**Hand-over after the visit to the facilities group**

They clean supermarkets, station halls and clinics at night and can no longer staff the walk-behind machines. They want a floor scrubber that drives itself, among people if need be. With their sister companies we can count on 1,500 a year.

What they asked for:

- A scrubbed path of at least 450 mm. Crumbs and small litter must come up in the same pass.
- A floor left dry behind it, also in curves down to 1.5 m radius.
- 15 litres of clean water per fill, and room on board for all the dirty water from that fill.
- Four hours of work per charge. It docks itself at the chargers they already own: two contact faces, 35 x 10 mm each, 164 mm between centres, 215 mm above the floor.
- Up to 1 m/s. If power fails at that speed, it stops within 0.5 m on the level, full or empty.
- Ramps of 1 in 12 with full water, and it must stand there switched off.
- At most 750 mm wide at any moment, 1,000 mm long (their charging bays) and 750 mm high (it passes under counters). It must turn round on the spot in a 1.2 m aisle.
- At most 85 kg without water, for their tail lifts.
- It must notice people, glass doors and stairs, and stop if it touches someone in front. Approval will be to IEC 63327.
- Cleaners replace whatever scrubs and wipes on site, with simple hand tools.

It lives on wet, hard indoor floors with detergent about.

Price: they compare us with a walk-behind machine plus two years of wages. That leaves us about 5,000 euros to build one, tooling included. Purchasing will challenge every separate tool.

# The design

**What the floor and the aisle ask for**

Full, the machine weighs about 85 kg: I budget 70 kg empty plus 15 kg of water. On a 1 in 12 ramp that pulls back with 69 N. Rolling resistance at 2 percent adds 17 N, and I allow 25 N for the drag of the wipers, so the wheels must push 111 N.

Turning on the spot in 1.2 m wants two driven wheels near the middle of the length, steered by their speed difference. On 165 mm tyres, 111 N is 4.6 N m per wheel. I take 24 V hub motors rated 5.5 N m, 16 N m peak. Geared motors with axles would also do it, but they would fill the space between the wheels, where I need the lifts and the pivot of the wiper.

The scrubbing gear goes ahead of the wheels, the wiper behind them.

**Scrubbing and picking up litter**

A single disc brush for a 450 mm path needs 450 mm of length ahead of the tyres. That puts the nose about 550 mm ahead of the axle and nearly uses up the turning circle. Two smaller discs are shorter, but discs push litter about and do not lift it. Two opposed rollers, 80 mm in diameter and 504 mm long, take 212 mm of length and throw litter into a tray between them. At 800 rpm the bristles run at 3.4 m/s.

Each roller has a 100 W gear motor giving 1.1 N m. In line with the roller it would add 125 mm of width that scrubs nothing. I lay the motors in the valley between the roller hoods and drive by a 1:1 toothed belt, whose cover stands only 23 mm off the side plate. On 16 teeth of 5 mm pitch the belt pulls 1.1 / 0.0127 = 86 N.

The two drives sit on opposite sides, so the core of the deck is the same when turned half round. Side plate, hood, bearing housing, belt cover and bearing door each need one pattern for two places. With purchasing counting tools, that decides it. The hoods are one aluminium extrusion, cut to length, with screw ports in the section.

**Lifting and following the floor**

Deck and wiper must both float in use and rise for travel. Each hangs on two parallel links, 90 mm between pins and 35 mm apart, so it stays level. All four links are the same bent steel piece. From the travel position the deck drops 28 mm until new bristles touch, and has about 8 mm more for wear and dips.

A rigid actuator rod would press the brushes down. A rope only pulls, so the deck rests on its own weight, about 7 kg. A self-locking 500 N actuator pulls two sheathed ropes. I count on only 40 percent of the pull after the sheaths' bends. That is 200 N at an effective 83 mm, or 16.6 N m at the link, against 69 N x 90 mm = 6.2 N m.

**Drying**

The wiper is a curved aluminium channel with two rubber blades. The rear one is about 520 mm across and so 8 mm wider than the rollers at each end. Rubber shoes with thin lips gather water from about 585 mm. It trails from a pivot with 20 degrees of swing each way, centred by one spring. A rigid mount would be simpler. But when the tail swings round and a shoe catches a shelf leg, the wheels' peak push would go straight into the blades. Raised, a tongue enters a fork on the castor bracket and holds the wiper central.

**Water, battery and balance**

Four hours at an estimated mean of 350 W is 1,400 Wh. Lead batteries, at about 35 Wh/kg and half discharged, would weigh 80 kg and use up the mass limit. A lithium iron phosphate pack of 25.6 V and 60 Ah holds 1,536 Wh in 14.5 kg.

No castor fits in front of the rollers, so the third wheel is behind and the balance must stay behind the axle. The battery goes to the very rear. I estimate the mass centre 47 mm behind the axle and 243 mm high, to be checked on scales. The tanks lie side by side above the battery. As water moves from clean to dirty, the centre shifts 18 mm either side of the middle and nothing fore and aft. With the tanks one behind the other it would shift as much lengthwise, and 18 mm forwards is over a third of that reserve.

Each hub has a spring-applied 6 N m brake. Together they give 12 / 0.0825 = 145 N. Full, that is 1.7 m/s² and a stop in 0.29 m. Empty it is 2.1 m/s², while the castor would lift at 47 / 243 x 9.81 = 1.9 m/s². So two sprung wheels stand 80 mm ahead of the axle, 2 mm off the floor, to catch the nose. They also carry it while the battery is out.

**Frame and skins**

The frame is mostly laser-cut, bent and powder-coated steel: a 3 mm base, 2 mm side frames and tray. One flat side frame serves both sides. The wheel brackets are 8 mm S355. With three times the static wheel load, about 1.1 kN at 36 mm from the plate's middle, the section beside the axle slot sees about 80 MPa.

The covers have double curves and carry sensor recesses, so they are injection-moulded ABS with 3 mm walls. The tanks are rotationally moulded HDPE: the moulds are cheap for 1,500 of each, and the pieces are seamless. They need generous radii, and flutes against the fan's suction.

**Seeing and stopping**

A lidar looks out through a slot 257 to 305 mm above the floor. Two depth cameras, four range sensors and four ultrasonic pairs cover what it misses, glass above all. A rubber safety edge runs round the front, and four sensors watch for drops. Key, stop button, safety edge, drop sensors and the computer's watchdog all act on a safety controller. If any drops out, the contactor opens and the brakes close. At rated power the servo drive takes 2 x 8 A, and brushes, fan, pump and lifts up to 20 A. That is 36 A, behind a 40 A main fuse.

Leads to the deck hang in loops, and a stretch hose follows the wiper.

**Assembly and service**

Wheels, castor and link brackets go under the base first. Deck and wiper are built on the bench and hung on their links. Then come actuators, switchgear and side frames, and the front with its shells and sensors slides on as one module. The tray, the battery from the rear, the tanks, the top beam and the covers follow. A roller comes out sideways after two screws in its bearing door. The wiper slides off after two star knobs are loosened, and its blades are held by screws.

**Check against the brief**

- Path: met, 504 mm against 450. Litter pick-up: to be tested.
- Dry curves: at 1.5 m radius the shoe lips reach outside the rollers' track, even with the wiper trailing inwards. Wiping itself: to be tested. In a turn on the spot they do not reach it, so the deck must be up.
- Clean water: met, 15.4 litres to the tank's roof against 15.
- Dirty water: missed. The float shuts off the suction at roughly 13 litres, so if more comes back the tank must be emptied early. To take 15.4 litres, the recovery tank must grow by 2.4 litres / 0.08 m² = 30 mm, with its float and pipes, and the frame's top and the covers with it, to 676 mm. The clean tank must then stand higher, not grow.
- Four hours: not shown. The estimated draw takes 91 percent of a new pack, so a loss of a tenth by ageing already misses it. The draw must be measured and the pack sized for its age before release.
- Dock: the contacts are at the given places, 33 mm behind the bumper's front. Docking itself: to be tested. Whether their chargers suit a lithium pack must be asked.
- Speed: met; the motors are rated for 1.7 m/s and limited to 1.
- Stop: 0.29 m full, plus up to 0.1 m while the brakes close, so 0.39 of 0.5 m; met by calculation if the tyres grip. Empty, that takes a friction of at least 145 / 687 = 0.21, on wet floors to be tested.
- Ramp: torque met, 4.6 of 5.5 N m; the brakes hold 145 N against 69 N. Wet grip: to be tested, above all at the ramp's foot. There the floor rises 80 / 12 = 7 mm under the anti-tip wheels, and their springs take at least 240 N off the tyres.
- Width: met, 640 mm, and about 660 mm with the wiper fully swung, of 750. Length: met, 863 mm over the drain cock, of 1,000. Height: met, 646 mm, or 676 mm with the taller tank, of 750. Turning circle: about 970 mm without the new bumpers; 115 mm more in front makes it about 970 + 2 x 115 = 1,200 mm, which leaves nothing to spare, so the fit in 1.2 m must be checked once their depth is set.
- Mass: 70 kg is a budget, to be weighed.
- People, glass and IEC 63327: to be tested. Stairs: missed at 1 m/s. The front drop sensors look 378 mm ahead of the axle, against a stop of up to 0.39 m when full, so it must go slower wherever there are stairs. The front drop sensors must be moved to see the floor at least 0.39 + 0.08 = 0.47 m ahead of the axle, clear of the deck's front guard even when it is raised, and of the soft bumper asked for below, so that the anti-tip wheels stay on the floor too; on wet floors to be tested. The rear ones look only 347 - 331 = 16 mm past the castor wheel's axle, so they must move out as well, to suit the backing speed.
- Touch in front: the safety edge stops it, but from 1 m/s it rolls on by up to 0.39 m, and the edge is only 4.5 mm thick. It must go slower near people; to be tested. Even at 0.3 m/s it rolls on by 0.03 + 0.03 = 0.06 m. Full down a 1 in 12 ramp, it gains 69 / 85 x 0.1 = 0.08 m/s while the brakes close, and then only 145 - 69 = 76 N brakes it, so it rolls on by 0.034 + 0.081 = 0.115 m. So a soft switching bumper that yields by the whole roll-on must replace the edge; its depth, the speed, the contacts' reach and the turning circle must be worked out together.
- Hand tools: met, hex keys and fingers.
- Wet floors and detergent: not shown. The computer and cleaning board have no IP rating and need a splash test in place; the ABS must be tested for cracking at its screws.
- Build cost: not costed. Pieces, assembly and tools, spread over the numbers built, must be added up against the 5,000 euros. The half-turn deck, the common links and side frames, and the rotationally moulded tanks serve it.

Two more weak spots stay open. A strip of 68 mm along a wall stays unscrubbed; the facilities group must say if they can clean it by hand, or the deck must reach further out. The anti-tip wheels meet any door sill over 2 mm, with only 10 mm of spring travel; we must ask how high their sills are, and over 12 mm the wheels need more travel. A third is a hazard: nothing senses contact at the rear, although the machine must back out of its dock. A second such bumper must stand out beyond the drain cock; both share the 137 mm of length still free, and its depth sets the backing speed.

**Bumpers, stair sensors and a taller dirty tank**

None of these is in the model that follows. The bumpers and drop sensors hold up its release for safety, the tank because its height sets the covers' moulds.

design.py (build123d, millimetres) builds the pieces and their assembly, and ends with product, the parts list, where each made piece names the folder of its shop programs. Its other words: bodies: what moves as one, the first standing still; joins: how the copies of a body hold; joints: a tree, each at 0 in the pose drawn; stops: copies that meet at the end of a range; loops: pins that close a linkage; couples: gears, screws, belts and cables; rolls: how it runs on the floor; springs: their two ends; cables: drawn only; order: each copy with the way it comes from, and how far; show: about six seconds of the product at work; along: threaded on before the wire is fixed; carries: the load of its use; yearly: how many are made in a year; spec: the ratings, loads, sizes and flows of such a product; drives: what moves each axis; tools: tool points with their payload. Part 1 of 5:

FILE: design.py
import math
from collections import namedtuple
from functools import cache

from build123d import *

# The front faces -y; the origin lies on the floor between the drive wheels. Covers and frame sheets share that datum.
# Deck and squeegee are drawn raised for travel.

# ---------------------------------------------------------------- skin
WALL = 3
GAP = 0.8  # seam between two covers
PROUD = 8  # side panels and collar stand this far off the black shells
SEAM_Y = 88  # front shell meets rear shell; the body is widest here
SHELF_SEAM_Y = -156
LID_SEAM_Y = 143
TAIL_Y = 374
SKIRT_Z, LIP_Z, CREASE_Z, LIGHT_Z, TOP_Z = 48, 112, 499, 572, 590
SLOT_Z0, SLOT_Z1, SLOT_END_Y = 257, 305, -134
SLOT_MID = (SLOT_Z0 + SLOT_Z1) / 2
SLOT_NOTCH, SLOT_NOTCH_AT = (22, 8), (-149, 300.5)  # a small step in the slot's upper edge, at each end
FLANK_DRAFT = 0.015
FRONT_FULLNESS, REAR_FULLNESS = (3.1, 5.2), (3, 3)  # exponents of the plan, across and along
BOSS_D, PILOT_D = 9.6, 3.9  # for 4.8 tapping screws

# ---------------------------------------------------------------- frame planes that the covers are screwed to
FRAME_X, BULKHEAD_Y, BRIDGE_Y, NOSE_Y, BACK_Y, BEAM_Z = 220, -262, -324, -364, 340, 586

# ---------------------------------------------------------------- covers
PANEL_EDGE = [(-175, 224), (-141, 245), (-121, 271), (-103, 316), (-85, 372), (-60, 435), (-35, 472), (10, 507), (84, 530), (149, 541), (205, 546), (252, 538), (279, 505), (290, 440), (294, 300), (296, 30)]
PANEL_CREASE = [(-172, 201), (-134, 217), (-110, 240), (-89, 282), (-66, 344), (-39, 426), (-13, 467), (24, 491), (90, 508), (150, 517), (200, 521), (238, 515), (258, 489), (268, 436), (272, 300), (274, 30)]
PANEL_GROOVE = [(-109, 219), (-110, 202), (-101, 190), (-82, 186), (-48, 185), (0, 185), (56, 186), (108, 189), (155, 203), (193, 236), (228, 290), (249, 360), (253, 435), (242, 488), (203, 510), (115, 501), (42, 484), (-4, 458), (-29, 418), (-52, 357), (-76, 292), (-97, 246)]
FENDER = [(258, [(-180, 164), (-112, 165), (-58, 163), (-24, 146), (10, 102), (58, 30)]),
          (288, [(-180, 160), (-116, 160), (-70, 155), (-44, 135), (-24, 94), (8, 30)]),
          (305, [(-180, 152), (-122, 151), (-86, 143), (-63, 121), (-46, 84), (-21, 30)]),
          (312, [(-180, 142), (-128, 141), (-97, 132), (-76, 110), (-59, 77), (-35, 30)]),
          (315, [(-180, 128), (-134, 127), (-107, 119), (-87, 98), (-69, 70), (-44, 30)])]
ARCH = [(-118, LIP_Z), (-72, SKIRT_Z)]
# shelf stations: lip x, lip y, heading, then the heights of shoulder, root, crease and collar edge
SHELF = [(0, -433, 0, 132, 158, 168, 195), (100, -427, 7, 132, 158, 169, 195), (190, -417, 20, 132, 158, 172, 197), (258, -403, 35, 133, 158, 175, 199),
         (301, -373, 52, 135, 159, 178, 202), (312, -315, 72, 141, 160, 183, 206), (313.5, -252, 86, 148, 161, 189, 212), (314.5, -196, 90, 153, 162, 197, 219), (315.5, -141, 90, 156, 163, 214, 245)]
BUMPER_Z, BUMPER_D, BUMPER_END_Y, BUMPER_LEAD_X = 121, 8, -172, -70
FRONT_BOSSES = [(s * x, z) for x, z in ((120, 340), (115, 480), (105, 558)) for s in (-1, 1)]
BAND_BOSSES = [(-30, 232), (30, 232)]
SHELF_BOSSES = [(-80, 186), (80, 186), (0, 186), (-95, 150), (95, 150)]
LINER_BOSSES = [(-66, 281), (66, 281)]
PANEL_POSTS, WING_POST = [(84, 152), (200, 152)], (-125, 195)  # they take a knock to the frame
PANEL_PEGS = [(30, 425), (195, 300), (140, 156)]
PANEL_SCREW = (126, 522)
REAR_SCREWS = [(x, z) for x in (-78, 78) for z in (155, 388)]
REAR_ARCH = (150, 132)  # for a hand to reach the squeegee's knobs
EYE_Z, EYE_Y, EYE_MOUTH, EYE_FLOOR = 538, -338, (150, 52), (100, 24)  # upper camera recess
CHIN_Z, CHIN_Y, CHIN_MOUTH = 145, -397, (100, 24)  # lower camera recess
SONAR_FRONT, SONAR_SIDE, SONAR_SLOT = (187, -286, 408), (209, -252, 375), (38, 22)
SCOOP_FRONT, SCOOP_FRONT_TURN = (143, -372, 205), 20
SCOOP_SIDE = (243, -56, 240)
SCOOP_FLOOR, RANGE_HOLE = (30, 27), (18, 15)
SCREEN_Z, SCREEN, SCREEN_Y = 460, (176, 108), 362
BUTTON_X, BUTTON_Z, BUTTON_Y = 45, 545, 364
LIDAR_Y, NICHE_W = -336, 92
LINER_HALF = 248  # its tips are flat, for the gates
LINER_WALL, LINER_LEAN = [(0, -289), (46, -289, 60), (160, -252, 60), (229, -252, 40), (233, -170, 120), (263, -101)], 0.1
GRILLE_X = 117
DOME = [(1, 601), (0.86, 613), (0.68, 626), (0.48, 636), (0.27, 643), (0.06, 646)]  # share of the lid's plan, height
DOME_Y = -45
LID_LIP_Y, LID_LIP, LID_CORNER = -208, (1.2, 2.5), 4  # the lip along the lower edge: where it begins, how proud and how high it is
HINGE_X, HINGE_PAD_Z, HINGE_HOLES, HINGE_AXIS = 45, 630, (38, 36), 7
RIB_Z, LID_GRIP = 612, (-230, -130)
RIM_BOSSES = [(s * x, y) for x, y in ((135, 190), (180, 168)) for s in (-1, 1)]
TAIL_STEP = (256, 575)  # behind this the rim reaches down
CONTACT_X, CONTACT_Z, CONTACT_Y, CONTACT = 82, 215, -404, (35, 10, 12)

BASIN_RIM, BASIN_RIM_H, BASIN_BACK, SCUPPER = [(206, -222, 60), (222, -100, 200), (222, 100)], 6, 143.6, (224, 104)
CUP_WALL, SCOOP_WALL, HOLDER_WALL = 2.6, 3, 2.2
CAMERA_HOLE, SONAR_HOLE = (88, 17), (34, 17.4)
PEG_D, PEG_HOLE = 10, 14
VENT_ROWS = range(250, 330, 14)
CRADLE_Y, CRADLE_BOSSES, LIDAR_BASE, NOSE_TOP = -372, [(-32, -290), (32, -290)], 54, 246

X, Y, Z = Vector(1, 0, 0), Vector(0, 1, 0), Vector(0, 0, 1)
UP = (Align.CENTER, Align.CENTER, Align.MIN)


def flank(z):
    return 264 - 0.066 * (z - 160)


def nose(z):
    brow = max(z - CREASE_Z, 0) / (TOP_Z - CREASE_Z)
    return -401 + 0.178 * (z - 200) - 20 * brow - 24 * brow ** 2


def within(p, off):
    """Whether p lies inside the skin, grown by off."""
    (n, m), reach = (FRONT_FULLNESS, SEAM_Y - nose(p.Z)) if p.Y < SEAM_Y else (REAR_FULLNESS, TAIL_Y - SEAM_Y)
    along = abs(p.Y - SEAM_Y)
    return (abs(p.X) / (flank(p.Z) + off - FLANK_DRAFT * along)) ** n + (along / (reach + off)) ** m < 1


def on_skin(start, way, off=0.0):
    """Where the line from start, inside the body, leaves the skin."""
    start, way, lo, hi = Vector(start), Vector(way).normalized(), 0, 700
    for _ in range(26):
        mid = (lo + hi) / 2
        lo, hi = (mid, hi) if within(start + way * mid, off) else (lo, mid)
    return start + way * lo


def curve(points, closed=False):
    """A spline with even knots, so that lofts between such curves stay fair."""
    return Edge.make_spline([Vector(p) for p in points], periodic=closed, parameters=list(range(len(points) + closed)))


def closed(*parts):
    """A wire through edges and corner points, joined by straight lines."""
    ends = [(p @ 0, p @ 1) if isinstance(p, Edge) else (Vector(p), Vector(p)) for p in parts]
    links = [Edge.make_line(a[1], b[0]) if (a[1] - b[0]).length > 1e-5 else None for a, b in zip(ends, ends[1:] + ends[:1])]
    return Wire([e for pair in zip(parts, links) for e in pair if isinstance(e, Edge)])


def plan(z, off, first, last, steps):
    """Points of the body's plan from one bearing to another; 0 is +x and -90 the nose."""
    turns = [math.radians(first + (last - first) * k / steps) for k in range(steps + 1)]
    return [on_skin((0, SEAM_Y, z), (math.cos(t), math.sin(t) * (1.6 if math.sin(t) < 0 else 1), 0), off) for t in turns]


def lofted(wires, ruled=False):
    return Solid.make_loft(list(wires), ruled)


def prism(wire, way):
    return Solid.extrude(Face(wire), Vector(way))


def box(x0, x1, y0, y1, z0, z1):
    return Solid.make_box(x1 - x0, y1 - y0, z1 - z0, Plane((x0, y0, z0)))


def cone(at, way, d0, d1, length):
    plane = Plane(Vector(at), z_dir=Vector(way))
    return Solid.make_cylinder(d0 / 2, length, plane) if d0 == d1 else Solid.make_cone(d0 / 2, d1 / 2, length, plane)


def rod(at, way, d, length):
    return cone(at, way, d, d, length)


def boss(at, way, length, d=BOSS_D):
    """A screw boss from its seat to the wall, with half a degree of draft."""
    return cone(at, way, d, d + 0.018 * length, length)


def pilot(at, way, length, d=PILOT_D):
    return cone(Vector(at) - Vector(way) * 0.5, way, d + 0.12, d + 0.11 - 0.019 * length, length + 0.5)


def rounded(plane, w, h, r=None, at=(0, 0)):
    """A rounded rectangle on a plane, as a wire; without r, a slot."""
    r = r or h / 2 - 0.3
    corners = [(at[0] + sx * w / 2, at[1] + sy * h / 2, r) for sx, sy in ((1, 1), (-1, 1), (-1, -1), (1, -1))]
    return outline(plane, corners)


def outline(plane, corners):
    """A polygon on a plane, as a wire; a corner's third number is its radius."""
    parts, spots = [], [Vector(c[0], c[1]) for c in corners]
    for k, c in enumerate(corners):
        here = spots[k]
        if len(c) < 3 or not c[2]:
            parts.append(plane.from_local_coords(here))
            continue
        a, b = (spots[k - 1] - here).normalized(), (spots[(k + 1) % len(spots)] - here).normalized()
        half = math.acos(a.dot(b)) / 2
        back, middle = c[2] / math.tan(half), (a + b).normalized() * (c[2] / math.sin(half) - c[2])
        parts.append(Edge.make_three_point_arc(*(plane.from_local_coords(here + v) for v in (a * back, middle, b * back))))
    return closed(*parts)


def facing_front(y, x=0, z=0):
    """Sketch plane with x across and z up, looking at the nose."""
    return Plane((x, y, z), X, -Y)


def facing_side(x, y=0, z=0):
    """Sketch plane with y across and z up."""
    return Plane((x, y, z), Y, X)


def level(z, x=0, y=0):
    return Plane((x, y, z), X, Z)


def both(shape):
    return [shape, shape.mirror(Plane.YZ)]


def beside(points, by):
    """A line of points moved to its left by a distance."""
    out = []
    for k, (u, v) in enumerate(points):
        (u0, v0), (u1, v1) = points[max(k - 1, 0)], points[min(k + 1, len(points) - 1)]
        run = math.hypot(u1 - u0, v1 - v0)
        out.append((u - by * (v1 - v0) / run, v + by * (u1 - u0) / run))
    return out


def parallel(path, by):
    """Straight runs with rounded corners (u, v, radius), moved to their left by a distance."""
    ways = [Vector(b[0] - a[0], b[1] - a[1]).normalized() for a, b in zip(path, path[1:])]
    out = []
    for corner, a, b in zip(path, ways[:1] + ways, ways + ways[-1:]):
        shift = Z.cross(a + b) * (by / (1 + a.dot(b)))
        radius = corner[2] - math.copysign(1, a.cross(b).Z) * by if len(corner) > 2 else 0
        out.append((corner[0] + shift.X, corner[1] + shift.Y, radius))
    return out


def mirrored(half):
    """An outline from its right half."""
    return half + [(-c[0], *c[1:]) for c in half[::-1] if c[0]]


def shelled(outside, inside, trim=None):
    """A moulded shell: its outside, less its inside, trimmed to its edge."""
    with BuildPart() as shell:
        add(outside)
        add(inside, mode=Mode.SUBTRACT)
        if trim:
            add(trim, mode=Mode.INTERSECT)
    return shell.part


@cache
def front_hull(off, z0=90, z1=CREASE_Z):
    """The front half of the body: one taper up to the crease, and the brow above it."""
    def section(z):
        points = plan(z, off, 0, -180, 36)
        return closed(curve(points), points[-1] + Y * 150, points[0] + Y * 150)
    with BuildPart() as hull:
        if z0 < CREASE_Z:
            add(lofted([section(z0), section(min(z1, CREASE_Z))], True))
        if z1 > CREASE_Z:
            add(lofted(section(CREASE_Z + (z1 - CREASE_Z) * k / 2) for k in range(3)))
    return hull.part


def rear_hull(off):
    def section(z):
        points = plan(z, off, 0, 180, 24)
        return closed(curve(points), points[-1] - Y * 100, points[0] - Y * 100)
    return lofted([section(10), section(640)], True)


def panel_opening(gap):
    """The side panels' outline, right through the body."""
    edge = [(-400, y, z) for y, z in beside(PANEL_EDGE, gap)]
    return prism(closed(curve(edge), (-400, 296, -60), (-400, -175, -60)), X * 800)


def scoop(plane, grow, mouth, rise):
    """A sensor scoop: it opens from a floor, which looks down at the ground, to a trapezoid."""
    w, h = SCOOP_FLOOR[0] / 2 + grow, SCOOP_FLOOR[1] / 2 + grow
    floor = outline(scoop_floor(plane).offset(-grow), [(w, h, 2 + grow), (-w, h, 2 + grow), (-w, -h, 2 + grow), (w, -h, 2 + grow)])
    return lofted([floor, outline(plane.offset(rise), [(u + math.copysign(grow, u), v + math.copysign(grow, v), r + grow) for u, v, r in mouth])], True)


def scoop_floor(plane):
    return Plane(plane.location * Rot(14, 0, 0))


FRONT_SCOOP = Plane(Pos(SCOOP_FRONT) * Rot(90, SCOOP_FRONT_TURN, 0))
FRONT_SCOOP_MOUTH = [(27, 17, 16), (-27, 17, 16), (-52, -36, 9), (52, -36, 9)]
SIDE_SCOOP = facing_side(*SCOOP_SIDE)
SIDE_SCOOP_MOUTH = [(48, 22, 34), (-27, 22, 15), (-64, -54, 13), (100, -54, 13)]


def front_scoop(grow):
    return scoop(FRONT_SCOOP, grow, FRONT_SCOOP_MOUTH, 31)


def range_hole(plane, way):
    return prism(rounded(scoop_floor(plane).offset(0.5), *RANGE_HOLE, 2), way * 8)


def slot_wedge(grow):
    """The lidar slot as seen from the side; it opens towards the front."""
    low, high = SLOT_Z0 - grow, SLOT_Z1 + grow
    corners = [(-470, low - 1), (SLOT_END_Y - 6 + grow, low + 2, 6 + grow), (SLOT_END_Y + 8 + grow, high - 4, 4 + grow), (-470, high + 2)]
    return prism(outline(facing_side(-330), corners), X * 660)


def slot_notch():
    w, h = SLOT_NOTCH
    return lofted([rounded(facing_side(x, *SLOT_NOTCH_AT), w + more, h + more, 1) for x, more in ((244, 0), (300, 1.2))], True)


def light_notch(grow):
    corners = [(-420, LIGHT_Z - 1 - grow), (-246 + grow, LIGHT_Z + 1 - grow, 12 + grow), (-228 + grow, 610), (-420, 610)]
    return prism(outline(facing_side(-300), corners), X * 600)


def eye_recess(grow):
    floor = rounded(facing_front(EYE_Y + grow, z=EYE_Z), EYE_FLOOR[0] + 2 * grow, EYE_FLOOR[1] + 2 * grow)
    mouth = rounded(facing_front(EYE_Y - 34, z=EYE_Z - 10), EYE_MOUTH[0] + 16 + 2 * grow, EYE_MOUTH[1] + 12 + 2 * grow)
    return lofted([floor, mouth], True)


def sonar_tunnel(grow):
    x, y, z = SONAR_FRONT
    w, h = SONAR_SLOT[0] + 2 * grow, SONAR_SLOT[1] + 2 * grow
    return lofted([rounded(facing_front(y + grow, x, z), w, h), rounded(facing_front(y - 70, x, z), w + 2, h + 2)], True)


def sonar_flare(grow):
    """The mouth of the sonar that looks sideways."""
    x, y, z = SONAR_SIDE
    w, h = SONAR_SLOT[0] + 2 * grow, SONAR_SLOT[1] + 2 * grow
    return lofted([rounded(facing_side(x - grow, y, z), w, h), rounded(facing_side(x + 45, y + 16, z), w + 36, h + 2)], True)


def collar_line(gap):
    """The upper edge of the silver collar, as seen from the side."""
    return beside([(shelf_point(s, s[6], 0).Y, s[6]) for s in shelf_stations(61)[38:]], gap)


def shelf_point(station, z, off):
    way = Vector(math.sin(math.radians(station[2])), -math.cos(math.radians(station[2])), 0)
    return on_skin(Vector(station[0], station[1], z) - way * 150, way, off)


# ---------------------------------------------------------------- running gear
TYRE_D, TYRE_W, WHEEL_X, HUB_D, AXLE_D, AXLE_FLATS = 165, 48, 226, 128, 16, 14
AXLE_Z = TYRE_D / 2
HUB_SCREW_R, HUB_SCREWS = 54, 5
CASTOR_Y, CASTOR_H, CASTOR_D, CASTOR_TRAIL, CASTOR_HOLES = 301, 100, 75, 30, (51.5, 61.5)
BRAKE_D, BRAKE_T, BRAKE_Z = 100, 14, 2
ANTI_TIP_AT, ANTI_TIP_H, ANTI_TIP_GAP, ANTI_TIP_D, ANTI_TIP_LEAD, ANTI_TIP_HOLES = (82, -74), 90, 2, 50, 6, 40
ANTI_TIP_Z = ANTI_TIP_H + ANTI_TIP_GAP

# ---------------------------------------------------------------- frame
BASE_Z, BASE_T, SHEET_T = 174, 3, 2
UNDER_Z = BASE_Z - BASE_T
INNER_X = FRAME_X - SHEET_T
SIDE_Y0, SIDE_Y1 = -135, 215
TRAY_Z, TRAY_Y0 = 372, -157
WHEEL_BRACKET_X, WHEEL_BRACKET_T, WHEEL_BRACKET_W = 194, 8, 96
HUB_IN, HUB_OUT, AXLE_L = WHEEL_X - TYRE_W / 2 - WHEEL_BRACKET_X, WHEEL_X + TYRE_W / 2 - WHEEL_BRACKET_X, 26
HUB_FACE, HUB_DISH = HUB_OUT - 4, BRAKE_Z + BRAKE_T + 0.3
BRIDGE_HALF, NOSE_HALF = 132, 118
ACTUATOR_XS, ACTUATOR_Y, ACTUATOR_Z, ACTUATOR_PINS, ACTUATOR_OUT = (-62, -125), 85, 214, 155, 1.5  # its inner end switch stops the lifts 1 degree above the travel pose
ROD_EYE_Y = ACTUATOR_Y - ACTUATOR_PINS - ACTUATOR_OUT
SADDLE_AT, ROPE_STOP_AT, ROPE_PITCH, ACTUATOR_BRACKET_T = 135, 238, 24, 4  # from the actuator's rear pin
ADJUSTER_HOLE, ROPE_SLIT = 6.4, 3  # a made-up rope slips through the slit, and its adjuster is then clamped in the hole
BATTERY, BATTERY_Y, BATTERY_FEET, BATTERY_SOCKETS = (300, 165, 186), 253.5, 4, (20, -70)  # at the very rear, to keep weight on the castor
DRAWER_T, BATTERY_TAPS, DRAWER_GRIP = 3, [(200, 215), (307, 215)], (90, 26, 290)
BATTERY_Z = BASE_Z + DRAWER_T
SHELF_BEAM_Y, BULKHEAD_TOP, SPLASH_T = -172, 586, 3
DRIVE_AT, DRIVE_HOLES = (118, -134), (142, 60)
CONTACTOR_AT, FUSE_AT, SAFETY_AT, BOX_HOLES = (80, 52), (80, 130), (3, -125), 60
FRONT_DROP, REAR_DROP, DROP, DROP_HOLES = (215, -385, 124), (112, BACK_Y, 152), (22, 20, 14), 32
COMPUTER_AT, COMPUTER_HOLES = (0, 425), (164, 80)
CONVERTER_AT, CONVERTER_HOLES = (0, 535), 88
BOARD_AT, BOARD, BOARD_HOLES, BOARD_STANDOFF = (0, 268), (170, 100, 1.6), (160, 90), 8
SPEAKER_X, SPEAKER = 123, (46, 36, 18)
CAMERA_HOLES, LIDAR_HOLES, INSULATOR_HOLES, EYE_STANDOFF = 108, 36, 50, 16
LOW_GROMMET, HIGH_GROMMET = (160, 222), (100, 505)
LEAD_WINDOW, HOSE_WINDOW, SPRAY_GROMMET, BRUSH_LEAD_Y, DECK_HOLE = (186, -66), (158, 112), (-135, -230), -205, 14
BULKHEAD_GROMMETS = [(s * x, z) for x, z in (LOW_GROMMET, HIGH_GROMMET) for s in (-1, 1)]
TERMINALS = {"supply": (60, 238), "rear brush": (24, 238), "front brush": (-16, 238), "fan": (-56, 238), "fan speed": (-62, 268), "bus": (62, 302), "sensors": (32, 302),
             "deck lift": (-14, 302), "squeegee lift": (-31, 302), "pump": (-48, 302), "valve": (-65, 302)}  # plugs of the cleaning board, as x and z
BRUSH_GROMMETS = [(TERMINALS[name][0], BRUSH_LEAD_Y) for name in ("rear brush", "front brush")]

# ---------------------------------------------------------------- lift links
LINK_L, LINK_W, LINK_T, LINK_RISE, LINK_STACK = 90, 72, 3, 9, 35
LINK_RUN, LINK_LIFT = LINK_L * math.cos(math.radians(LINK_RISE)), LINK_L * math.sin(math.radians(LINK_RISE))
CHEEK_X = LINK_W / 2 + 1.5  # inner face of the brackets that carry the links
PIN_D, PIN_HOLE = 8, 8.1
DECK_PIVOT_Y, DECK_PIVOT_Z = -21, 108
SQUEEGEE_PIVOT_Y, SQUEEGEE_PIVOT_Z = 50, 88
SWING_Y, SWING_Z, SWING, SWING_STOP_R, SQUEEGEE_ROPE_Y = 25, 169, 20, 55, 126
KEEL_Y, SWING_CHEEK_Y = (-62, -6), 34
SPRING_EYES = Vector(0, 151.5, 121), Vector(0, BACK_Y - BASE_T / 2, 145)  # the bars that it hooks round, in the swing bracket's tail and the base's rear flange
SPRING_HOLE, SPRING_BAR, SPRING_TAB_W = 4, 4, 24
FORK_Y, FORK_Z, FORK_W, FORK_MOUTH, TONGUE_W = 226, 52, 60, 42, 12  # the fork that centres the squeegee as it rises, and the carrier's tongue

# ---------------------------------------------------------------- brush deck
DECK_Y, ROLLER_V, ROLLER_Z, ROLLER_D, ROLLER_L, CORE_D = -230, 66, 68, 80, 504, 50
TUFT_ROWS, TUFT_PITCH, TUFT_TWIST, ROLLER_TURN = 6, 8, 60 / 235, 191.25
PLATE_X, PLATE_T = 262, 4
OUTER_X = PLATE_X + PLATE_T
BELT_C, BELT_SLANT, PULLEY_TEETH, PULLEY_X = 77.5, 45, 16, 265
MOTOR_V, MOTOR_Z = ROLLER_V - BELT_C * math.cos(math.radians(BELT_SLANT)), ROLLER_Z + BELT_C * math.sin(math.radians(BELT_SLANT))
MOTOR_D, MOTOR_PCD, MOTOR_SHIFT = 42, 35, 1.2
HOOD_R, HOOD_T, PORT_R, PORT_TURNS, FIN_Z, FIN_T = 44, 3, 49.5, (0, 52, 105), 102, 5
FIN_U, FIN_XS = (47, 62), (24, 200)  # rows and places of the fin's tapped holes
FIN_HOLES = [(s * x, u) for s in (-1, 1) for x, u in ((FIN_XS[0], FIN_U[0]), (FIN_XS[0], FIN_U[1]), (FIN_XS[1], FIN_U[1]))]
HOUSING_D, HOUSING_L, HOUSING_FLANGE, HOUSING_PCD = 34, 32, (54, 5), 44
SHAFT_D, SHAFT_HEAD_D, SHAFT_X0, SHAFT_X1, CROSS_PIN_X = 8, 10, 204, 285, 212
SEAL_LEAD, ROLLER_FLOAT = (8.4, 2.2), 1.5  # the lip seal's 20 degree lead-in to DIN 3760, and the roller's end play against the shaft
COVER_X, COVER_WALL, COVER_SCREWS, WELL_FLOOR = 289, 2.5, (36, 49), 4
DOOR_X, CAP_X, CAP, CAP_AT, IDLER_X = 284, 304, (40, 28), (-57, 77), 274
DOOR = [(-118, 110, 4), (-118, 54, 4), (-104, 39, 4), (-9, 39, 4), (-9, 78, 14), (-41, 110, 14)]
DOOR_SCREWS, IDLER_SEAT = [(-111, 93), (-15.5, 58)], (22.04, 7)  # the seat is milled, and a 608 bearing is bonded in with epoxy
ROPE_EYE_AT, ROPE_X, ROPE_ARM_V, ROPE_STOP = (4, 60), 278, -22, Vector(268, -26, 118)
ROPE_WAY = Vector(-math.tan(math.radians(10)), -math.tan(math.radians(22)), 1).normalized()  # the sheath's stop looks along the rope, halfway through the lift
HOOD_SEAL, TAIL_Z = (2 * PLATE_X - 1, 40, 1.5), 99
SPRAY_Z, SPRAY_D, SPRAY_BORE, JET_D, JETS = 89, 12, 5, 0.8, range(-225, 226, 50)
DEBRIS_SCREW = (13, 45)
GUARD_Z0, GUARD_Z1, GUARD_NOSE, GUARD_END = 58, 105, -429, (261, -398)
GUARD_BLEND, GUARD_STEP = 2.5, (104, -415, 1.2)  # the step in its top: width, rear edge and depth
GUARD_SLOT = 2  # its outer screws stand in slots, which take its shrinkage and growth
CORNER_ROLLER_AT, CORNER_ROLLER, CORNER_ROLLER_Z = (285, -372), (24, 31), 62.3
CORNER_HUB, LUG_Z = (12, 39), 62  # the hub's top lies under the upper lug

# ---------------------------------------------------------------- squeegee
ARC_Y, ARC_R, ARC_TURN = 191, 1500, 9.9  # its middle, radius and half angle
CHANNEL, CHANNEL_WALLS, CHANNEL_Z = (34, 24), (7, 6), 65
BLADE_Z, BLADE_H, BLADE_T, STRAP_H, STRAP_T, BLADE_SCREW_Z = 21, 42, 3, 18, 1.5, 52
BLADE_SCREW_TURNS, NOTCH_TURNS = (-9.1, -4.6, 0, 4.6, 9.1), [1.9 * k for k in range(-5, 6)]
NOTCH, STRIP_SHORT = (4, 8), 0.02  # the strips end this many degrees short of the shoes
KNOB_X, KNOB_Y, PORT_D, ELBOW_D, SHOE_SCREW_Y = 110, ARC_Y - 4, 25, 32, 13.5
LAY_OVER, SOLE_Z = 3, 26  # the blades sink this far, until the gauge wheels land; the shoes' soles then stay 2 above the floor
GAUGE_X, GAUGE_Y, GAUGE_D, GAUGE_W, GAUGE_SET = 153.5, 132, 40, 14, 2
GAUGE_Z = BLADE_Z + LAY_OVER + GAUGE_D / 2

# ---------------------------------------------------------------- water and air
TANK, TANK_X, TANK_Y, TANK_WALL, PAD = (200, 465, 202), 103, 77.5, 4, (360, 30, 5)
TANK_Z = TRAY_Z + PAD[2]
NECK, NECK_Y, NECK_H, MOUTH = (142, 238), -57.5, 18, (112, 208)
PIPE_D, PIPE_WALL, PIPE_L, PIPE_Z, GROMMET_HOLE = 32, 2, 215, 343, 38
SUCTION_AT, FAN_AT, OUTLET_AT, PROBE_Y, INLET_DROP = (128, 92), (103, -40), (-150, 120), -125, 16
FLUTE_YS, FLUTE, FLOOR_BEADS, ROOF_BEADS, BEAD = (-140, -15, 110), 10, (-170, -55, 85, 160), (170,), (80, 18, 12)  # they stiffen the tank against the fan's vacuum
SPOUT_X, SPOUT_Z, SPOUT_D, SPOUT_BORE, SPOUT_END = 5, 20, 32, 23, 260
DRAIN_X, DRAIN_Y, DRAIN_Z, COCK_X, COCK_Z, CLIP_Y, CLIP_Z = TANK_X + SPOUT_X, 392, TANK_Z + SPOUT_Z, -116, 470, 355, 505
FAN_LUG_R, FAN_LUG_TURN, BUFFER_H, EXHAUST_AT, EXHAUST_D = 72, 30, 15, (50, -68), 32
STRAINER_Y, PUMP_Y, VALVE_Y, WATER_Z, UNIT_HOLES = 45, -40, -125, 350, 24
BASKET, BASKET_Y = (104, 76, 72), 83
PAD_YS, TOP_PAD_Y, TOP_PAD_T = (-92, 170, 262), 180, 7  # the tanks squeeze the top pad by 2

DECK = Pos(0, DECK_Y, 0)
SIDES = [Location(), Rot(0, 0, 180)]  # the far side is the near one, turned round
DECK_SIDES = [DECK * side for side in SIDES]
TANKS = [Pos(s * TANK_X, TANK_Y, TANK_Z) for s in (-1, 1)]  # clean, then recovery
BELT = Plane((0, ROLLER_V, ROLLER_Z), (0, MOTOR_V - ROLLER_V, MOTOR_Z - ROLLER_Z), X)
ARC_CENTRE = Vector(0, ARC_Y - ARC_R, 0)


def seat(at, way, across=None):
    """A place whose z axis points along way."""
    return Plane(origin=Vector(at), x_dir=across, z_dir=Vector(way)).location


def grid(at, size):
    return [(at[0] + a * size[0] / 2, at[1] + b * size[1] / 2) for a in (-1, 1) for b in (-1, 1)]


def circle(at, radius, count, first):
    return [(at[0] + radius * math.cos(t), at[1] + radius * math.sin(t)) for t in (math.radians(first + 360 * k / count) for k in range(count))]


def sides(spots):
    return [(s * p[0], *p[1:]) for s in (1, -1) for p in spots]


def on_arc(turn, out=0.0, z=0.0):
    """A place on the squeegee's arc: x along it, y to the rear."""
    return Pos(ARC_CENTRE) * Rot(0, 0, -turn) * Pos(0, ARC_R + out, z)


def hood_ports():
    return [(s * (ROLLER_V + PORT_R * math.cos(math.radians(t))), ROLLER_Z + PORT_R * math.sin(math.radians(t))) for s in (-1, 1) for t in PORT_TURNS]


def on_belt(along, across=0.0):
    p = BELT.from_local_coords((along, across))
    return p.Y, p.Z


def hinge_holes(side):
    return [Vector(s * HINGE_X + k * HINGE_HOLES[0] / 2, LID_SEAM_Y + side * HINGE_HOLES[1] / 2, HINGE_PAD_Z) for s in (-1, 1) for k in (-1, 1)]


def drop_holes(at):
    return sides([(at[0] + k * DROP_HOLES / 2, at[2]) for k in (-1, 1)])


def motor_screws():
    """Two on the belt's middle line and two beside its strands, so that a key reaches all four with the belt on."""
    return circle((BELT_C, 0), MOTOR_PCD / 2, 4, 0)


def from_above(spots, z):
    return [seat((x, y, z), Z) for x, y in spots]


def from_below(spots, z):
    return [seat((x, y, z), -Z) for x, y in spots]


def from_behind(spots, y):
    return [seat((x, y, z), Y) for x, z in spots]


def from_front(spots, y):
    return [seat((x, y, z), -Y) for x, z in spots]


def from_sides(spots, x, outside=1):
    return [seat((s * x, y, z), X * s * outside) for s in (1, -1) for y, z in spots]


def on_deck_sides(spots, x):
    return [side * seat((x, v, z), X) for side in DECK_SIDES for v, z in spots]


# ---------------------------------------------------------------- screwed joints
# Each: the screw, the places of its heads, how much it passes through, what it ends in, the piece that holds that, and the body.
# Screws and nuts of wheels, castor, lifts and brush drives go in with medium thread lock, unless they have a lock nut or pass through plastic.
Fixing = namedtuple("Fixing", "screw seats grip nut host body", defaults=(None, None, "frame"))
FLAT_FRONT = BULKHEAD_Y + SHEET_T
HUBS = [side * facing_side(WHEEL_BRACKET_X, 0, AXLE_Z).location for side in SIDES]
HUB_SCREW_SPOTS, LIDAR_TAPS = circle((0, 0), HUB_SCREW_R, HUB_SCREWS, 195), grid((0, 4), (LIDAR_HOLES, 24))
FAN_LUGS = circle(FAN_AT, FAN_LUG_R, 3, FAN_LUG_TURN)
FIXINGS = {
    "wheel bracket": Fixing("ISO7380 M8x12", from_above(sides(grid((139, 0), (26, 66))), BASE_Z), 11),
    "left hub": Fixing("ISO7380 M4x8", [HUBS[0] * Pos(*p, HUB_FACE) for p in HUB_SCREW_SPOTS], 0, body="left wheel"),
    "right hub": Fixing("ISO7380 M4x8", [HUBS[1] * Pos(*p, HUB_FACE) for p in HUB_SCREW_SPOTS], 0, body="right wheel"),
    "castor": Fixing("ISO7380 M8x16", from_above(grid((0, CASTOR_Y), CASTOR_HOLES), CASTOR_H + 4), 6.5, "ISO7040 M8"),
    "castor bracket": Fixing("ISO7380 M6x12", from_above(grid((0, 296), (156, 44)), BASE_Z), 7, "CLINCH M6", "Castor bracket-1"),
    "anti-tip castor": Fixing("ISO7380 M6x16", from_above(sides([(ANTI_TIP_AT[0] + k * ANTI_TIP_HOLES / 2, ANTI_TIP_AT[1]) for k in (-1, 1)]), ANTI_TIP_Z + 4), 7, "ISO7040 M6"),
    "anti-tip bracket": Fixing("ISO7380 M6x12", from_above(sides([(ANTI_TIP_AT[0] + k * 15, -20) for k in (-1, 1)]), BASE_Z), 7, "CLINCH M6", "Anti-tip bracket"),
    "keel": Fixing("ISO7380 M6x12", from_above(grid((0, -32), (36, 32)), BASE_Z), 6, "CLINCH M6", "Keel-1"),
    "swing stud": Fixing("ISO4762 M8x16", from_above([(0, SWING_Y)], BASE_Z), 3),
    "swing stop": Fixing("ISO4762 M6x8", from_above([(0, SWING_Y + SWING_STOP_R)], SWING_Z), 3, "CLINCH M6", "Swing bracket-1", "swing"),
    "rope bracket": Fixing("ISO7380 M6x12", [side * seat((x, ROPE_ARM_V, BASE_Z), Z) for side in DECK_SIDES for x in (170, 196)], 7, "CLINCH M6", "Rope bracket"),
    "actuator bracket": Fixing("ISO7380 M6x12", from_above([(x + dx, y) for x in ACTUATOR_XS for dx, y in ((17, -98), (-17, -120))], BASE_Z + ACTUATOR_BRACKET_T), 7, "CLINCH M6", "Base-1"),
    "actuator": Fixing("ISO4762 M6x60", from_above([(x, ACTUATOR_Y) for x in ACTUATOR_XS], ACTUATOR_Z + 10), ACTUATOR_Z + 10 - UNDER_Z, "CLINCH M6", "Base-1"),
    "deck ropes": Fixing("ISO4762 M6x40", from_above([(ACTUATOR_XS[0], ROD_EYE_Y)], ACTUATOR_Z + 14), 28, "ISO7040 M6", body="deck rod"),
    "squeegee rope": Fixing("ISO4762 M6x35", from_above([(ACTUATOR_XS[1], ROD_EYE_Y)], ACTUATOR_Z + 14), 24, "ISO7040 M6", body="squeegee rod"),
    "battery": Fixing("ISO7380 M6x12", from_sides(BATTERY_TAPS, BATTERY[0] / 2 + DRAWER_T), DRAWER_T),
    "drawer": Fixing("ISO7380 M6x10", from_behind(sides([(40, 388)]), BACK_Y + DRAWER_T), 5, "CLINCH M6", "Tank tray-1"),
    "shelf beam": Fixing("ISO7380 M4x8", from_above(sides([(x, SHELF_BEAM_Y - 12.5) for x in (170, 200)]), BASE_Z), 5, "CLINCH M4", "Shelf beam-1"),
    "servo drive": Fixing("ISO7380 M4x8", from_above(grid(DRIVE_AT, DRIVE_HOLES), BASE_Z + 2), 5, "CLINCH M4", "Base-1"),
    "switchgear": Fixing("ISO7380 M4x8", from_above([(x, y + s * BOX_HOLES / 2) for x, y in (CONTACTOR_AT, FUSE_AT, SAFETY_AT) for s in (-1, 1)], BASE_Z + 2), 5, "CLINCH M4", "Base-1"),
    "rear drop sensor": Fixing("ISO7380 M3x8", from_behind(drop_holes(REAR_DROP), BACK_Y + 2), 5, "CLINCH M3", "Base-1"),
    "front drop sensor": Fixing("TAPPING 2.9x9.5", from_behind(drop_holes(FRONT_DROP), FRONT_DROP[1] + 2), 2),
    "side frame": Fixing("ISO7380 M6x10", from_sides([(y, 192) for y in (-50, 60, 195)], FRAME_X), 5, "CLINCH M6", "Base-1"),
    "tray": Fixing("ISO7380 M6x10", from_sides([(y, 388) for y in (-40, 80, 195)], FRAME_X), 4, "CLINCH M6", "Tank tray-1"),
    "beam": Fixing("ISO7380 M6x10", from_sides([(165, 564), (190, 528)], FRAME_X), 4, "CLINCH M6", "Top beam-1"),
    "bulkhead": Fixing("ISO7380 M6x10", from_sides([(-86, 226), (-86, 332)], FRAME_X + SHEET_T), 4, "CLINCH M6", "Side frame"),
    "rear shell low": Fixing("ISO7380 M6x12", from_behind([p for p in REAR_SCREWS if p[1] < TRAY_Z], BACK_Y + WALL), 6, "CLINCH M6", "Base-1"),
    "rear shell high": Fixing("ISO7380 M6x10", from_behind([p for p in REAR_SCREWS if p[1] > TRAY_Z], BACK_Y + WALL), 5, "CLINCH M6", "Tank tray-1"),
    "panel top": Fixing("ISO4762 M4x12", from_sides([PANEL_SCREW], FRAME_X + WALL), 7, "CLINCH M4", "Top beam-1"),
    "rim": Fixing("TAPPING 4.8x16", from_below(RIM_BOSSES, BEAM_Z - SHEET_T), 2),
    "hinge rim": Fixing("ISO7380 M5x12", [seat(p + Z * 4, Z) for p in hinge_holes(1)], 4, "INSERT M5x8", "Rear rim-1"),
    "hinge lid": Fixing("ISO7380 M5x12", [seat(p + Z * 4, Z) for p in hinge_holes(-1)], 4, "INSERT M5x8", "Lid-1", "lid"),
    "bridge": Fixing("ISO7380 M4x8", from_behind(sides([(BRIDGE_HALF + 16, z) for z in (340, 410, 556)]), FLAT_FRONT), 4, "CLINCH M4", "Sensor bridge-1"),
    "nose": Fixing("ISO7380 M4x8", from_behind(sides([(NOSE_HALF + 16, z) for z in (190, 228)]), FLAT_FRONT), 4, "CLINCH M4", "Nose bracket-1"),
    "splash cover": Fixing("ISO7380 M4x8", from_above([(x, BULKHEAD_Y + 13) for x in (-120, 0, 120)], BULKHEAD_TOP + SPLASH_T), 5, "CLINCH M4", "Bulkhead-1"),
    "splash cover rear": Fixing("ISO7380 M4x8", from_above(sides([(198, 128)]), BEAM_Z + SPLASH_T), 5, "CLINCH M4", "Top beam-1"),
    "hose clip": Fixing("ISO7380 M6x12", from_front([(COCK_X, CLIP_Z)], CLIP_Y - WALL), WALL),
    "front shell": Fixing("TAPPING 4.8x16", from_behind(FRONT_BOSSES, BRIDGE_Y + SHEET_T), 2),
    "band": Fixing("TAPPING 4.8x16", from_behind(BAND_BOSSES, NOSE_Y + SHEET_T), 2),
    "shelf": Fixing("TAPPING 4.8x16", from_behind(SHELF_BOSSES, NOSE_Y + SHEET_T), 2),
    "liner": Fixing("TAPPING 4.8x16", from_behind(LINER_BOSSES, FLAT_FRONT), 2),
    "cradle": Fixing("TAPPING 2.9x9.5", from_below(CRADLE_BOSSES, NOSE_TOP - SHEET_T), 2),
    "lidar": Fixing("ISO7380 M3x8", from_below([(x, LIDAR_Y + y) for x, y in LIDAR_TAPS], NOSE_TOP - SHEET_T), 2),
    "upper camera": Fixing("ISO7380 M3x8", from_behind(sides([(CAMERA_HOLES / 2, EYE_Z)]), BRIDGE_Y + EYE_STANDOFF + 2), EYE_STANDOFF + 2, f"STANDOFF M3x{EYE_STANDOFF}", "Sensor bridge-1"),
    "lower camera": Fixing("ISO7380 M3x8", from_front(sides([(CAMERA_HOLES / 2, CHIN_Z)]), NOSE_Y - 2), 4, "CLINCH M3", "Nose bracket-1"),
    "insulator": Fixing("ISO7380 M3x8", from_front(sides([(CONTACT_X + k * INSULATOR_HOLES / 2, CONTACT_Z) for k in (-1, 1)]), NOSE_Y - 2.5), 4.5, "CLINCH M3", "Nose bracket-1"),
    "contact": Fixing("ISO4762 M4x8", from_behind(sides([(CONTACT_X + k * 10, CONTACT_Z) for k in (-1, 1)]), CONTACT_Y + CONTACT[2] + 2.5), 2.5),
    "computer": Fixing("ISO7380 M4x8", from_behind(grid(COMPUTER_AT, COMPUTER_HOLES), FLAT_FRONT + 2), 4, "CLINCH M4", "Bulkhead-1"),
    "converter": Fixing("ISO7380 M4x8", from_behind(sides([(CONVERTER_HOLES / 2, CONVERTER_AT[1])]), FLAT_FRONT + 2), 4, "CLINCH M4", "Bulkhead-1"),
    "board": Fixing("ISO7380 M3x8", from_behind(grid(BOARD_AT, BOARD_HOLES) + [(0, BOARD_AT[1] + k * BOARD_HOLES[1] / 2) for k in (-1, 1)], BULKHEAD_Y + BOARD_STANDOFF + BOARD[2]),
                    BOARD_STANDOFF + BOARD[2], f"STANDOFF M3x{BOARD_STANDOFF}", "Bulkhead-1"),
    "water units": Fixing("ISO7380 M4x8", from_above([(OUTLET_AT[0] + k * UNIT_HOLES / 2, y) for y in (STRAINER_Y, PUMP_Y, VALVE_Y) for k in (-1, 1)], TRAY_Z), 2),
    "buffer": Fixing("ISO7380 M4x6", from_above(FAN_LUGS, TRAY_Z), 2),
    "fan": Fixing("ISO7380 M4x8", from_below(FAN_LUGS, TRAY_Z - SHEET_T - BUFFER_H - 4), 4),
    "hood": Fixing("ISO10642 M4x16", on_deck_sides(hood_ports(), OUTER_X), PLATE_T, body="deck"),
    "housing": Fixing("ISO10642 M4x8", on_deck_sides(circle((ROLLER_V, ROLLER_Z), HOUSING_PCD / 2, 3, 90), OUTER_X), PLATE_T, body="deck"),
    "motor": Fixing("ISO4762 M4x10", on_deck_sides([on_belt(*p) for p in motor_screws()], OUTER_X), PLATE_T, body="deck"),
    "belt cover": Fixing("ISO4762 M4x8", on_deck_sides([on_belt(along) for along in COVER_SCREWS], OUTER_X + WELL_FLOOR), WELL_FLOOR + PLATE_T, body="deck"),
    "door": Fixing("ISO4762 M4x8", on_deck_sides(DOOR_SCREWS, OUTER_X + WELL_FLOOR), WELL_FLOOR + PLATE_T, body="deck"),
    "debris tray": Fixing("DIN464 M4x10", on_deck_sides([DEBRIS_SCREW], OUTER_X), PLATE_T + 1, "CLINCH M4", "Debris tray-1", "deck"),
    "spray bar": Fixing("ISO7380 M6x12", on_deck_sides([(0, SPRAY_Z)], OUTER_X), PLATE_T, body="deck"),
    "rope eye": Fixing("ISO7380 M6x25", on_deck_sides([ROPE_EYE_AT], ROPE_X + 2), ROPE_X + 2 - PLATE_X, "CLINCH M6", "Deck plate", "deck"),
    "guard": Fixing("ISO7380 M5x8", from_above([(x, DECK_Y - ROLLER_V - u) for x, u in FIN_HOLES if u == FIN_U[1]], FIN_Z + 3), 3, body="deck"),
    "deck bracket": Fixing("ISO7380 M5x8", from_above([(x, DECK_Y + ROLLER_V + u) for x, u in FIN_HOLES if abs(x) == FIN_XS[0]], FIN_Z + 3), 3, body="deck"),
    "rear blade": Fixing("ISO7380 M4x10", [on_arc(t, CHANNEL[0] / 2 + BLADE_T + STRAP_T, BLADE_SCREW_Z) * Rot(-90, 0, 0) for t in BLADE_SCREW_TURNS], BLADE_T + STRAP_T, body="squeegee"),
    "front blade": Fixing("ISO7380 M4x10", [on_arc(t, -CHANNEL[0] / 2 - BLADE_T - STRAP_T, BLADE_SCREW_Z) * Rot(90, 0, 0) for t in BLADE_SCREW_TURNS], BLADE_T + STRAP_T, body="squeegee"),
    "shoe": Fixing("ISO7380 M4x12", [on_arc(s * ARC_TURN) * seat((s * 4, k * SHOE_SCREW_Y, BLADE_SCREW_Z + 6), X * s) for s in (1, -1) for k in (-1, 1)], 4, body="squeegee"),
    "gauge wheel": Fixing("ISO7380 M6x25", from_sides([(GAUGE_Y, GAUGE_Z)], GAUGE_X + GAUGE_W), GAUGE_W + 3, "ISO7040 M6", body="squeegee"),
}
CLEARANCE = {2.9: 3.4, 3: 3.4, 4: 4.5, 4.8: 5.5, 5: 5.5, 6: 6.6, 8: 9}
CLINCH_HOLE = {3: 4.2, 4: 5.4, 6: 8.7}


def thread_of(name):
    return float(name.split()[1].lstrip("M").split("x")[0])


def bores(names, size, frame=Location()):
    """The holes of these joints, in the coordinates of a piece that stands at frame; size maps the thread to the hole."""
    return [rod((0, 0, 0.5), -Z, size(thread_of(FIXINGS[n].screw)), FIXINGS[n].grip + 1).moved(frame.inverse() * place) for n in names for place in FIXINGS[n].seats]


def clearance(*names, frame=Location()):
    return bores(names, CLEARANCE.get, frame)


def clinched(*names, frame=Location()):
    return bores(names, CLINCH_HOLE.get, frame)


def tapped(*names, frame=Location()):
    return bores(names, float, frame)


# ================================================================ covers
def with_bosses(room, seats, way, reach, d=BOSS_D, bore=PILOT_D, past=6, deepest=100):
    """The room inside a shell, less its screw bosses; each is cored down to the wall, or as deep as a thin pin allows."""
    with BuildPart() as inside:
        add(room)
        add([boss(p, way, reach(p) + past, d) for p in seats], mode=Mode.SUBTRACT)
        add([pilot(p, way, min(reach(p) + 0.2, deepest), bore) for p in seats])
    return inside.part


def to_skin(way, off):
    return lambda p: (on_skin(p, way, off) - p).length


@cache
def front_shell_forms():
    x, y, z = SONAR_FRONT
    with BuildPart() as outside:
        add(front_hull(0, 150, 604))
        add([slot_wedge(0), light_notch(0), eye_recess(0), *both(sonar_tunnel(0)), *both(front_scoop(SCOOP_WALL + 0.1))], mode=Mode.SUBTRACT)
        add([prism(rounded(facing_front(EYE_Y + 6, z=EYE_Z), *CAMERA_HOLE), -Y * 8),
             *both(prism(rounded(facing_front(y + 6, x, z), *SONAR_HOLE), -Y * 8)),
             *both(prism(rounded(facing_front(-370, CONTACT_X, CONTACT_Z), CONTACT[0] + 6, CONTACT[1] + 6, 1), -Y * 50))], mode=Mode.SUBTRACT)
    with BuildPart() as room:
        add(front_hull(-WALL, 140, 610))
        add([eye_recess(CUP_WALL), *both(sonar_tunnel(CUP_WALL))], mode=Mode.SUBTRACT)
    seats = [Vector(x, BRIDGE_Y, z) for x, z in FRONT_BOSSES] + [Vector(x, NOSE_Y, z) for x, z in BAND_BOSSES]
    with BuildPart() as trim:
        collar = [(-330, *p) for p in collar_line(GAP)]
        add(across([(-480, 150), (SEAM_Y - GAP / 2, 150), (SEAM_Y - GAP / 2, TOP_Z - 1), (-480, TOP_Z - 0.2)], 330))
        add([prism(closed((-330, -490, collar[0][2] - 1), curve(collar), (-330, collar[-1][1], 140), (-330, -490, 140)), X * 660), panel_opening(GAP)], mode=Mode.SUBTRACT)
    return outside.part, with_bosses(room.part, seats, -Y, to_skin(-Y, -WALL)), trim.part


def make_front_shell():
    with BuildPart() as shell:
        add(shelled(*front_shell_forms()))
        add(both(sonar_flare(HOLDER_WALL + 0.1)) + both(slot_notch()), mode=Mode.SUBTRACT)
    return shell.part


def tail_notch(gap):
    y, z = TAIL_STEP
    return prism(outline(facing_side(-300), [(y - 8 - gap, 610), (y + 2 - gap, z - gap, 8), (420, z - 0.5 - gap), (420, 610)]), X * 600)


def rear_recesses(grow):
    """Wells for the screen, the two switches, the hose clip and the screws."""
    w, h = SCREEN[0] + 1 + 2 * grow, SCREEN[1] + 1 + 2 * grow
    return [lofted([rounded(facing_front(SCREEN_Y - grow, z=SCREEN_Z), w, h, 6 + grow), rounded(facing_front(390, z=SCREEN_Z), w + 3, h + 3, 7 + grow)], True),
            *(cone((s * BUTTON_X, BUTTON_Y - grow, BUTTON_Z), Y, 42 + 2 * grow, 48 + 2 * grow, 24) for s in (-1, 1)),
            cone((COCK_X, CLIP_Y - grow, CLIP_Z), Y, 24 + 2 * grow, 26 + 2 * grow, 24),
            *(cone((x, BACK_Y + WALL - grow, z), Y, 13 + 2 * grow, 15 + 2 * grow, 45) for x, z in REAR_SCREWS)]

@cache
def rear_shell_forms():
    with BuildPart() as outside:
        add(rear_hull(0))
        add([tail_notch(GAP / 2), *rear_recesses(0)], mode=Mode.SUBTRACT)
        add([prism(rounded(facing_front(SCREEN_Y - 5, z=SCREEN_Z), SCREEN[0] - 24, SCREEN[1] - 24, 4), Y * 7),
             *(rod((s * BUTTON_X, BUTTON_Y - 5, BUTTON_Z), Y, 22.4, 7) for s in (-1, 1)),  # 22 mm panel holes, IEC 60947-5-1
             *(rod((x, BACK_Y - 2, z), Y, 6.6, 7) for x, z in REAR_SCREWS),
             rod((COCK_X, CLIP_Y - 5, CLIP_Z), Y, 6.6, 7), cone((DRAIN_X, 345, DRAIN_Z), Y, 44, 45, 30),
             *(prism(rounded(facing_front(360, 0, z), 90, 5), Y * 20) for z in VENT_ROWS)], mode=Mode.SUBTRACT)
    with BuildPart() as inside:
        add(rear_hull(-WALL))
        add(rear_recesses(WALL), mode=Mode.SUBTRACT)
    x, z = REAR_ARCH
    with BuildPart() as trim:
        add(box(-330, 330, SEAM_Y + GAP / 2, 460, SKIRT_Z, TOP_Z - 0.6))
        add(prism(outline(facing_front(470), mirrored([(x + 6, 20), (x, z, 25)])), -Y * 170), mode=Mode.SUBTRACT)
    return outside.part, inside.part, trim.part


def make_rear_shell():
    with BuildPart() as shell:
        add(shelled(*rear_shell_forms()))
        add(panel_opening(GAP), mode=Mode.SUBTRACT)
    return shell.part


def flank_hull(off):
    def section(z):
        points = plan(z, off, -52, 66, 22)
        return closed(curve(points), (60, points[-1].Y, z), (60, points[0].Y, z))
    return lofted([section(12), section(600)], True)


def border(off):
    """All that lies inside the side panel's bevelled border."""
    edge = [on_skin((0, y, z), X, off) for y, z in PANEL_EDGE]
    crease = [on_skin((0, y, z), X, off + PROUD) for y, z in PANEL_CREASE]
    low, high = [a + (a - b) * 0.3 for a, b in zip(edge, crease)], [b + (b - a) * 0.4 for a, b in zip(edge, crease)]
    rings = [[Vector(80, p.Y, p.Z) for p in low], low, high, [Vector(400, p.Y, p.Z) for p in high]]
    return lofted((closed(curve(r), (r[-1].X, r[-1].Y, 20), (r[0].X, r[0].Y, 20)) for r in rings), True)


def fender(wall):
    rows = [(x - wall, beside(line, -wall)) for x, line in FENDER]
    return lofted(closed(curve([(x, y, z) for y, z in line]), (x, line[-1][0], 16), (x, line[0][0], 16)) for x, line in rows)


def side_scoop(grow):
    return scoop(SIDE_SCOOP, grow, SIDE_SCOOP_MOUTH, 30)


@cache
def side_panel_forms():
    y, z = PANEL_SCREW
    with BuildPart() as groove:
        loop = PANEL_GROOVE[-1:] + PANEL_GROOVE + PANEL_GROOVE[:1]
        rims = [Wire([curve([(200, *p) for p in beside(loop, by)[1:-1]], True)]) for by in (-0.7, 0.7)]
        add(Solid.extrude(Face(rims[0], rims[1:]), X * 100))
        add(flank_hull(PROUD - 0.7), mode=Mode.SUBTRACT)
    with BuildPart() as outside:
        add(flank_hull(PROUD))
        add(border(0), mode=Mode.INTERSECT)
        add(fender(0))
        add(groove.part, mode=Mode.SUBTRACT)
        add([side_scoop(0), cone((FRAME_X + WALL, y, z), X, 8, 9, 40)], mode=Mode.SUBTRACT)
        add([range_hole(SIDE_SCOOP, -X), rod((FRAME_X - 1, y, z), X, 4.5, 6)], mode=Mode.SUBTRACT)
    with BuildPart() as room:
        add(flank_hull(PROUD - WALL))
        add(border(-WALL), mode=Mode.INTERSECT)
        add(fender(2.6))
        add([side_scoop(SCOOP_WALL), cone((FRAME_X, y, z), X, 12.6, 13.6, 40)], mode=Mode.SUBTRACT)
    reach = to_skin(X, PROUD - WALL)
    inside = with_bosses(room.part, [Vector(FRAME_X, *p) for p in PANEL_POSTS] + [Vector(FRAME_X + SHEET_T, *WING_POST)], X, reach, 8.2)
    inside = with_bosses(inside, [Vector(FRAME_X - 6, *p) for p in PANEL_PEGS], X, reach, PEG_D, PEG_D - 4.4)
    with BuildPart() as trim:
        add(panel_opening(0))
        (y0, z0), (y1, z1) = ARCH
        cut = [(-300, 600), (SHELF_SEAM_Y + GAP / 2, 600), (SHELF_SEAM_Y + GAP / 2, z0), (y0 + 6, z0, 30), (y1, z1, 10), (330, z1), (330, -90), (-300, -90)]
        add(prism(outline(facing_side(-450), cut), X * 900), mode=Mode.SUBTRACT)
    return outside.part, inside, trim.part


@cache
def make_left_panel():
    return shelled(*side_panel_forms())


def make_right_panel():
    with BuildPart() as panel:
        add(make_left_panel())
        mirror(about=Plane.YZ, mode=Mode.REPLACE)
    return panel.part


def eased(rows, count):
    """Rows at even steps along the plan, on curves that pass through the given ones and never overshoot them."""
    steps = [math.dist(a[:2], b[:2]) for a, b in zip(rows, rows[1:])]
    rates = [[(v - u) / h for u, v in zip(a, b)] for a, b, h in zip(rows, rows[1:], steps)]
    slopes = [rates[0], *([2 * p * q / (p + q) if p * q > 0 else 0 for p, q in zip(a, b)] for a, b in zip(rates, rates[1:])), rates[-1]]
    out = []
    for i in range(count):
        s, k = i * sum(steps) / (count - 1), 0
        while k < len(steps) - 1 and s > steps[k]:
            s, k = s - steps[k], k + 1
        t, h = s / steps[k], steps[k]
        out.append([(1 + 2 * t) * (1 - t) ** 2 * a + t * (1 - t) ** 2 * h * p + t * t * (3 - 2 * t) * b + t * t * (t - 1) * h * q
                    for a, b, p, q in zip(rows[k], rows[k + 1], slopes[k], slopes[k + 1])])
    return out


def shelf_stations(count):
    return eased([(-x, y, -heading, *heights) for x, y, heading, *heights in SHELF[:0:-1]] + SHELF, count)


@cache
def shelf_ring(wall):
    """Bumper lip, shelf and collar: one upright profile, lofted round the nose."""
    def profile(station):
        x, y, heading, shoulder, root, crease, edge = station
        way = Vector(math.sin(math.radians(heading)), -math.cos(math.radians(heading)), 0)
        top, knee = shelf_point(station, edge, -wall), shelf_point(station, crease, PROUD - wall)
        top += (top - knee) * 0.1 * wall
        foot, lip = shelf_point(station, root - 0.7 * wall, PROUD - wall), Vector(x, y, 0) - way * wall
        span = (lip - foot).dot(way)
        slope = [foot, lip - way * (0.3 * span - 0.3 * wall) + Z * (shoulder + 2 - wall), lip + Z * (shoulder - 0.7 * wall), lip + Z * 124]
        back = top - way * (30 + wall)
        return closed(top, knee, Edge.make_bezier(*slope), lip + Z * (100 - wall), Vector(back.X, back.Y, 100 - wall), back)
    return lofted(profile(s) for s in shelf_stations(31))


def chin_recess(grow):
    w, h = CHIN_MOUTH[0] + 2 * grow, CHIN_MOUTH[1] + 2 * grow
    return lofted([rounded(facing_front(CHIN_Y + grow, z=CHIN_Z), w, h), rounded(facing_front(CHIN_Y - 50, z=CHIN_Z), w + 4, h + 2)], True)


@cache
def shelf_forms():
    with BuildPart() as outside:
        add([shelf_ring(0), box(-105, 105, -380, NOSE_Y + 9, 140, 193)])
        add([chin_recess(0), *both(front_scoop(SCOOP_WALL + 0.1))], mode=Mode.SUBTRACT)
        add([prism(rounded(facing_front(CHIN_Y + 6, z=CHIN_Z), *CAMERA_HOLE), -Y * 8), rod((BUMPER_LEAD_X, -440, BUMPER_Z), Y, 4, 20)], mode=Mode.SUBTRACT)
    with BuildPart() as room:
        add(shelf_ring(WALL))
        add(front_hull(-22, 80, 300))
        add(chin_recess(CUP_WALL), mode=Mode.SUBTRACT)

    def reach(p):
        return max(p.Y - q.Y for q, _ in shelf_ring(WALL).find_intersection_points(Axis(p, -Y)))
    inside = with_bosses(room.part, [Vector(x, NOSE_Y, z) for x, z in SHELF_BOSSES], -Y, reach, past=16)
    inside = with_bosses(inside, [Vector(x, FRONT_DROP[1], z) for x, z in drop_holes(FRONT_DROP)], -Y, reach, 5.8, 2.3, deepest=11)
    return outside.part, inside, box(-360, 360, -500, SHELF_SEAM_Y - GAP / 2, LIP_Z, 290)


def make_shelf():
    return shelled(*shelf_forms())


def make_bumper_strip():
    """Safety edge: a half-round rubber switch strip along the lip."""
    lip = shelf_ring(0).intersect(Face.make_rect(900, 1200, level(BUMPER_Z)))
    rail = max(Compound(lip).edges(), key=lambda e: e.length)
    spots = [rail.position_at(k / 60) for k in range(61)]
    spots = [p for p in sorted(spots, key=lambda p: math.atan2(p.X, -p.Y)) if p.Y < BUMPER_END_Y + 8]
    rings = []
    for p in spots:
        out = rail.tangent_at(p).cross(Z)
        out *= math.copysign(1, out.dot(p))
        seat = p + out * 0.1
        rings.append(closed(Edge.make_three_point_arc(seat - Z * BUMPER_D / 2, seat + out * 4.5, seat + Z * BUMPER_D / 2)))
    with BuildPart() as strip:
        add(lofted(rings))
    return strip.part
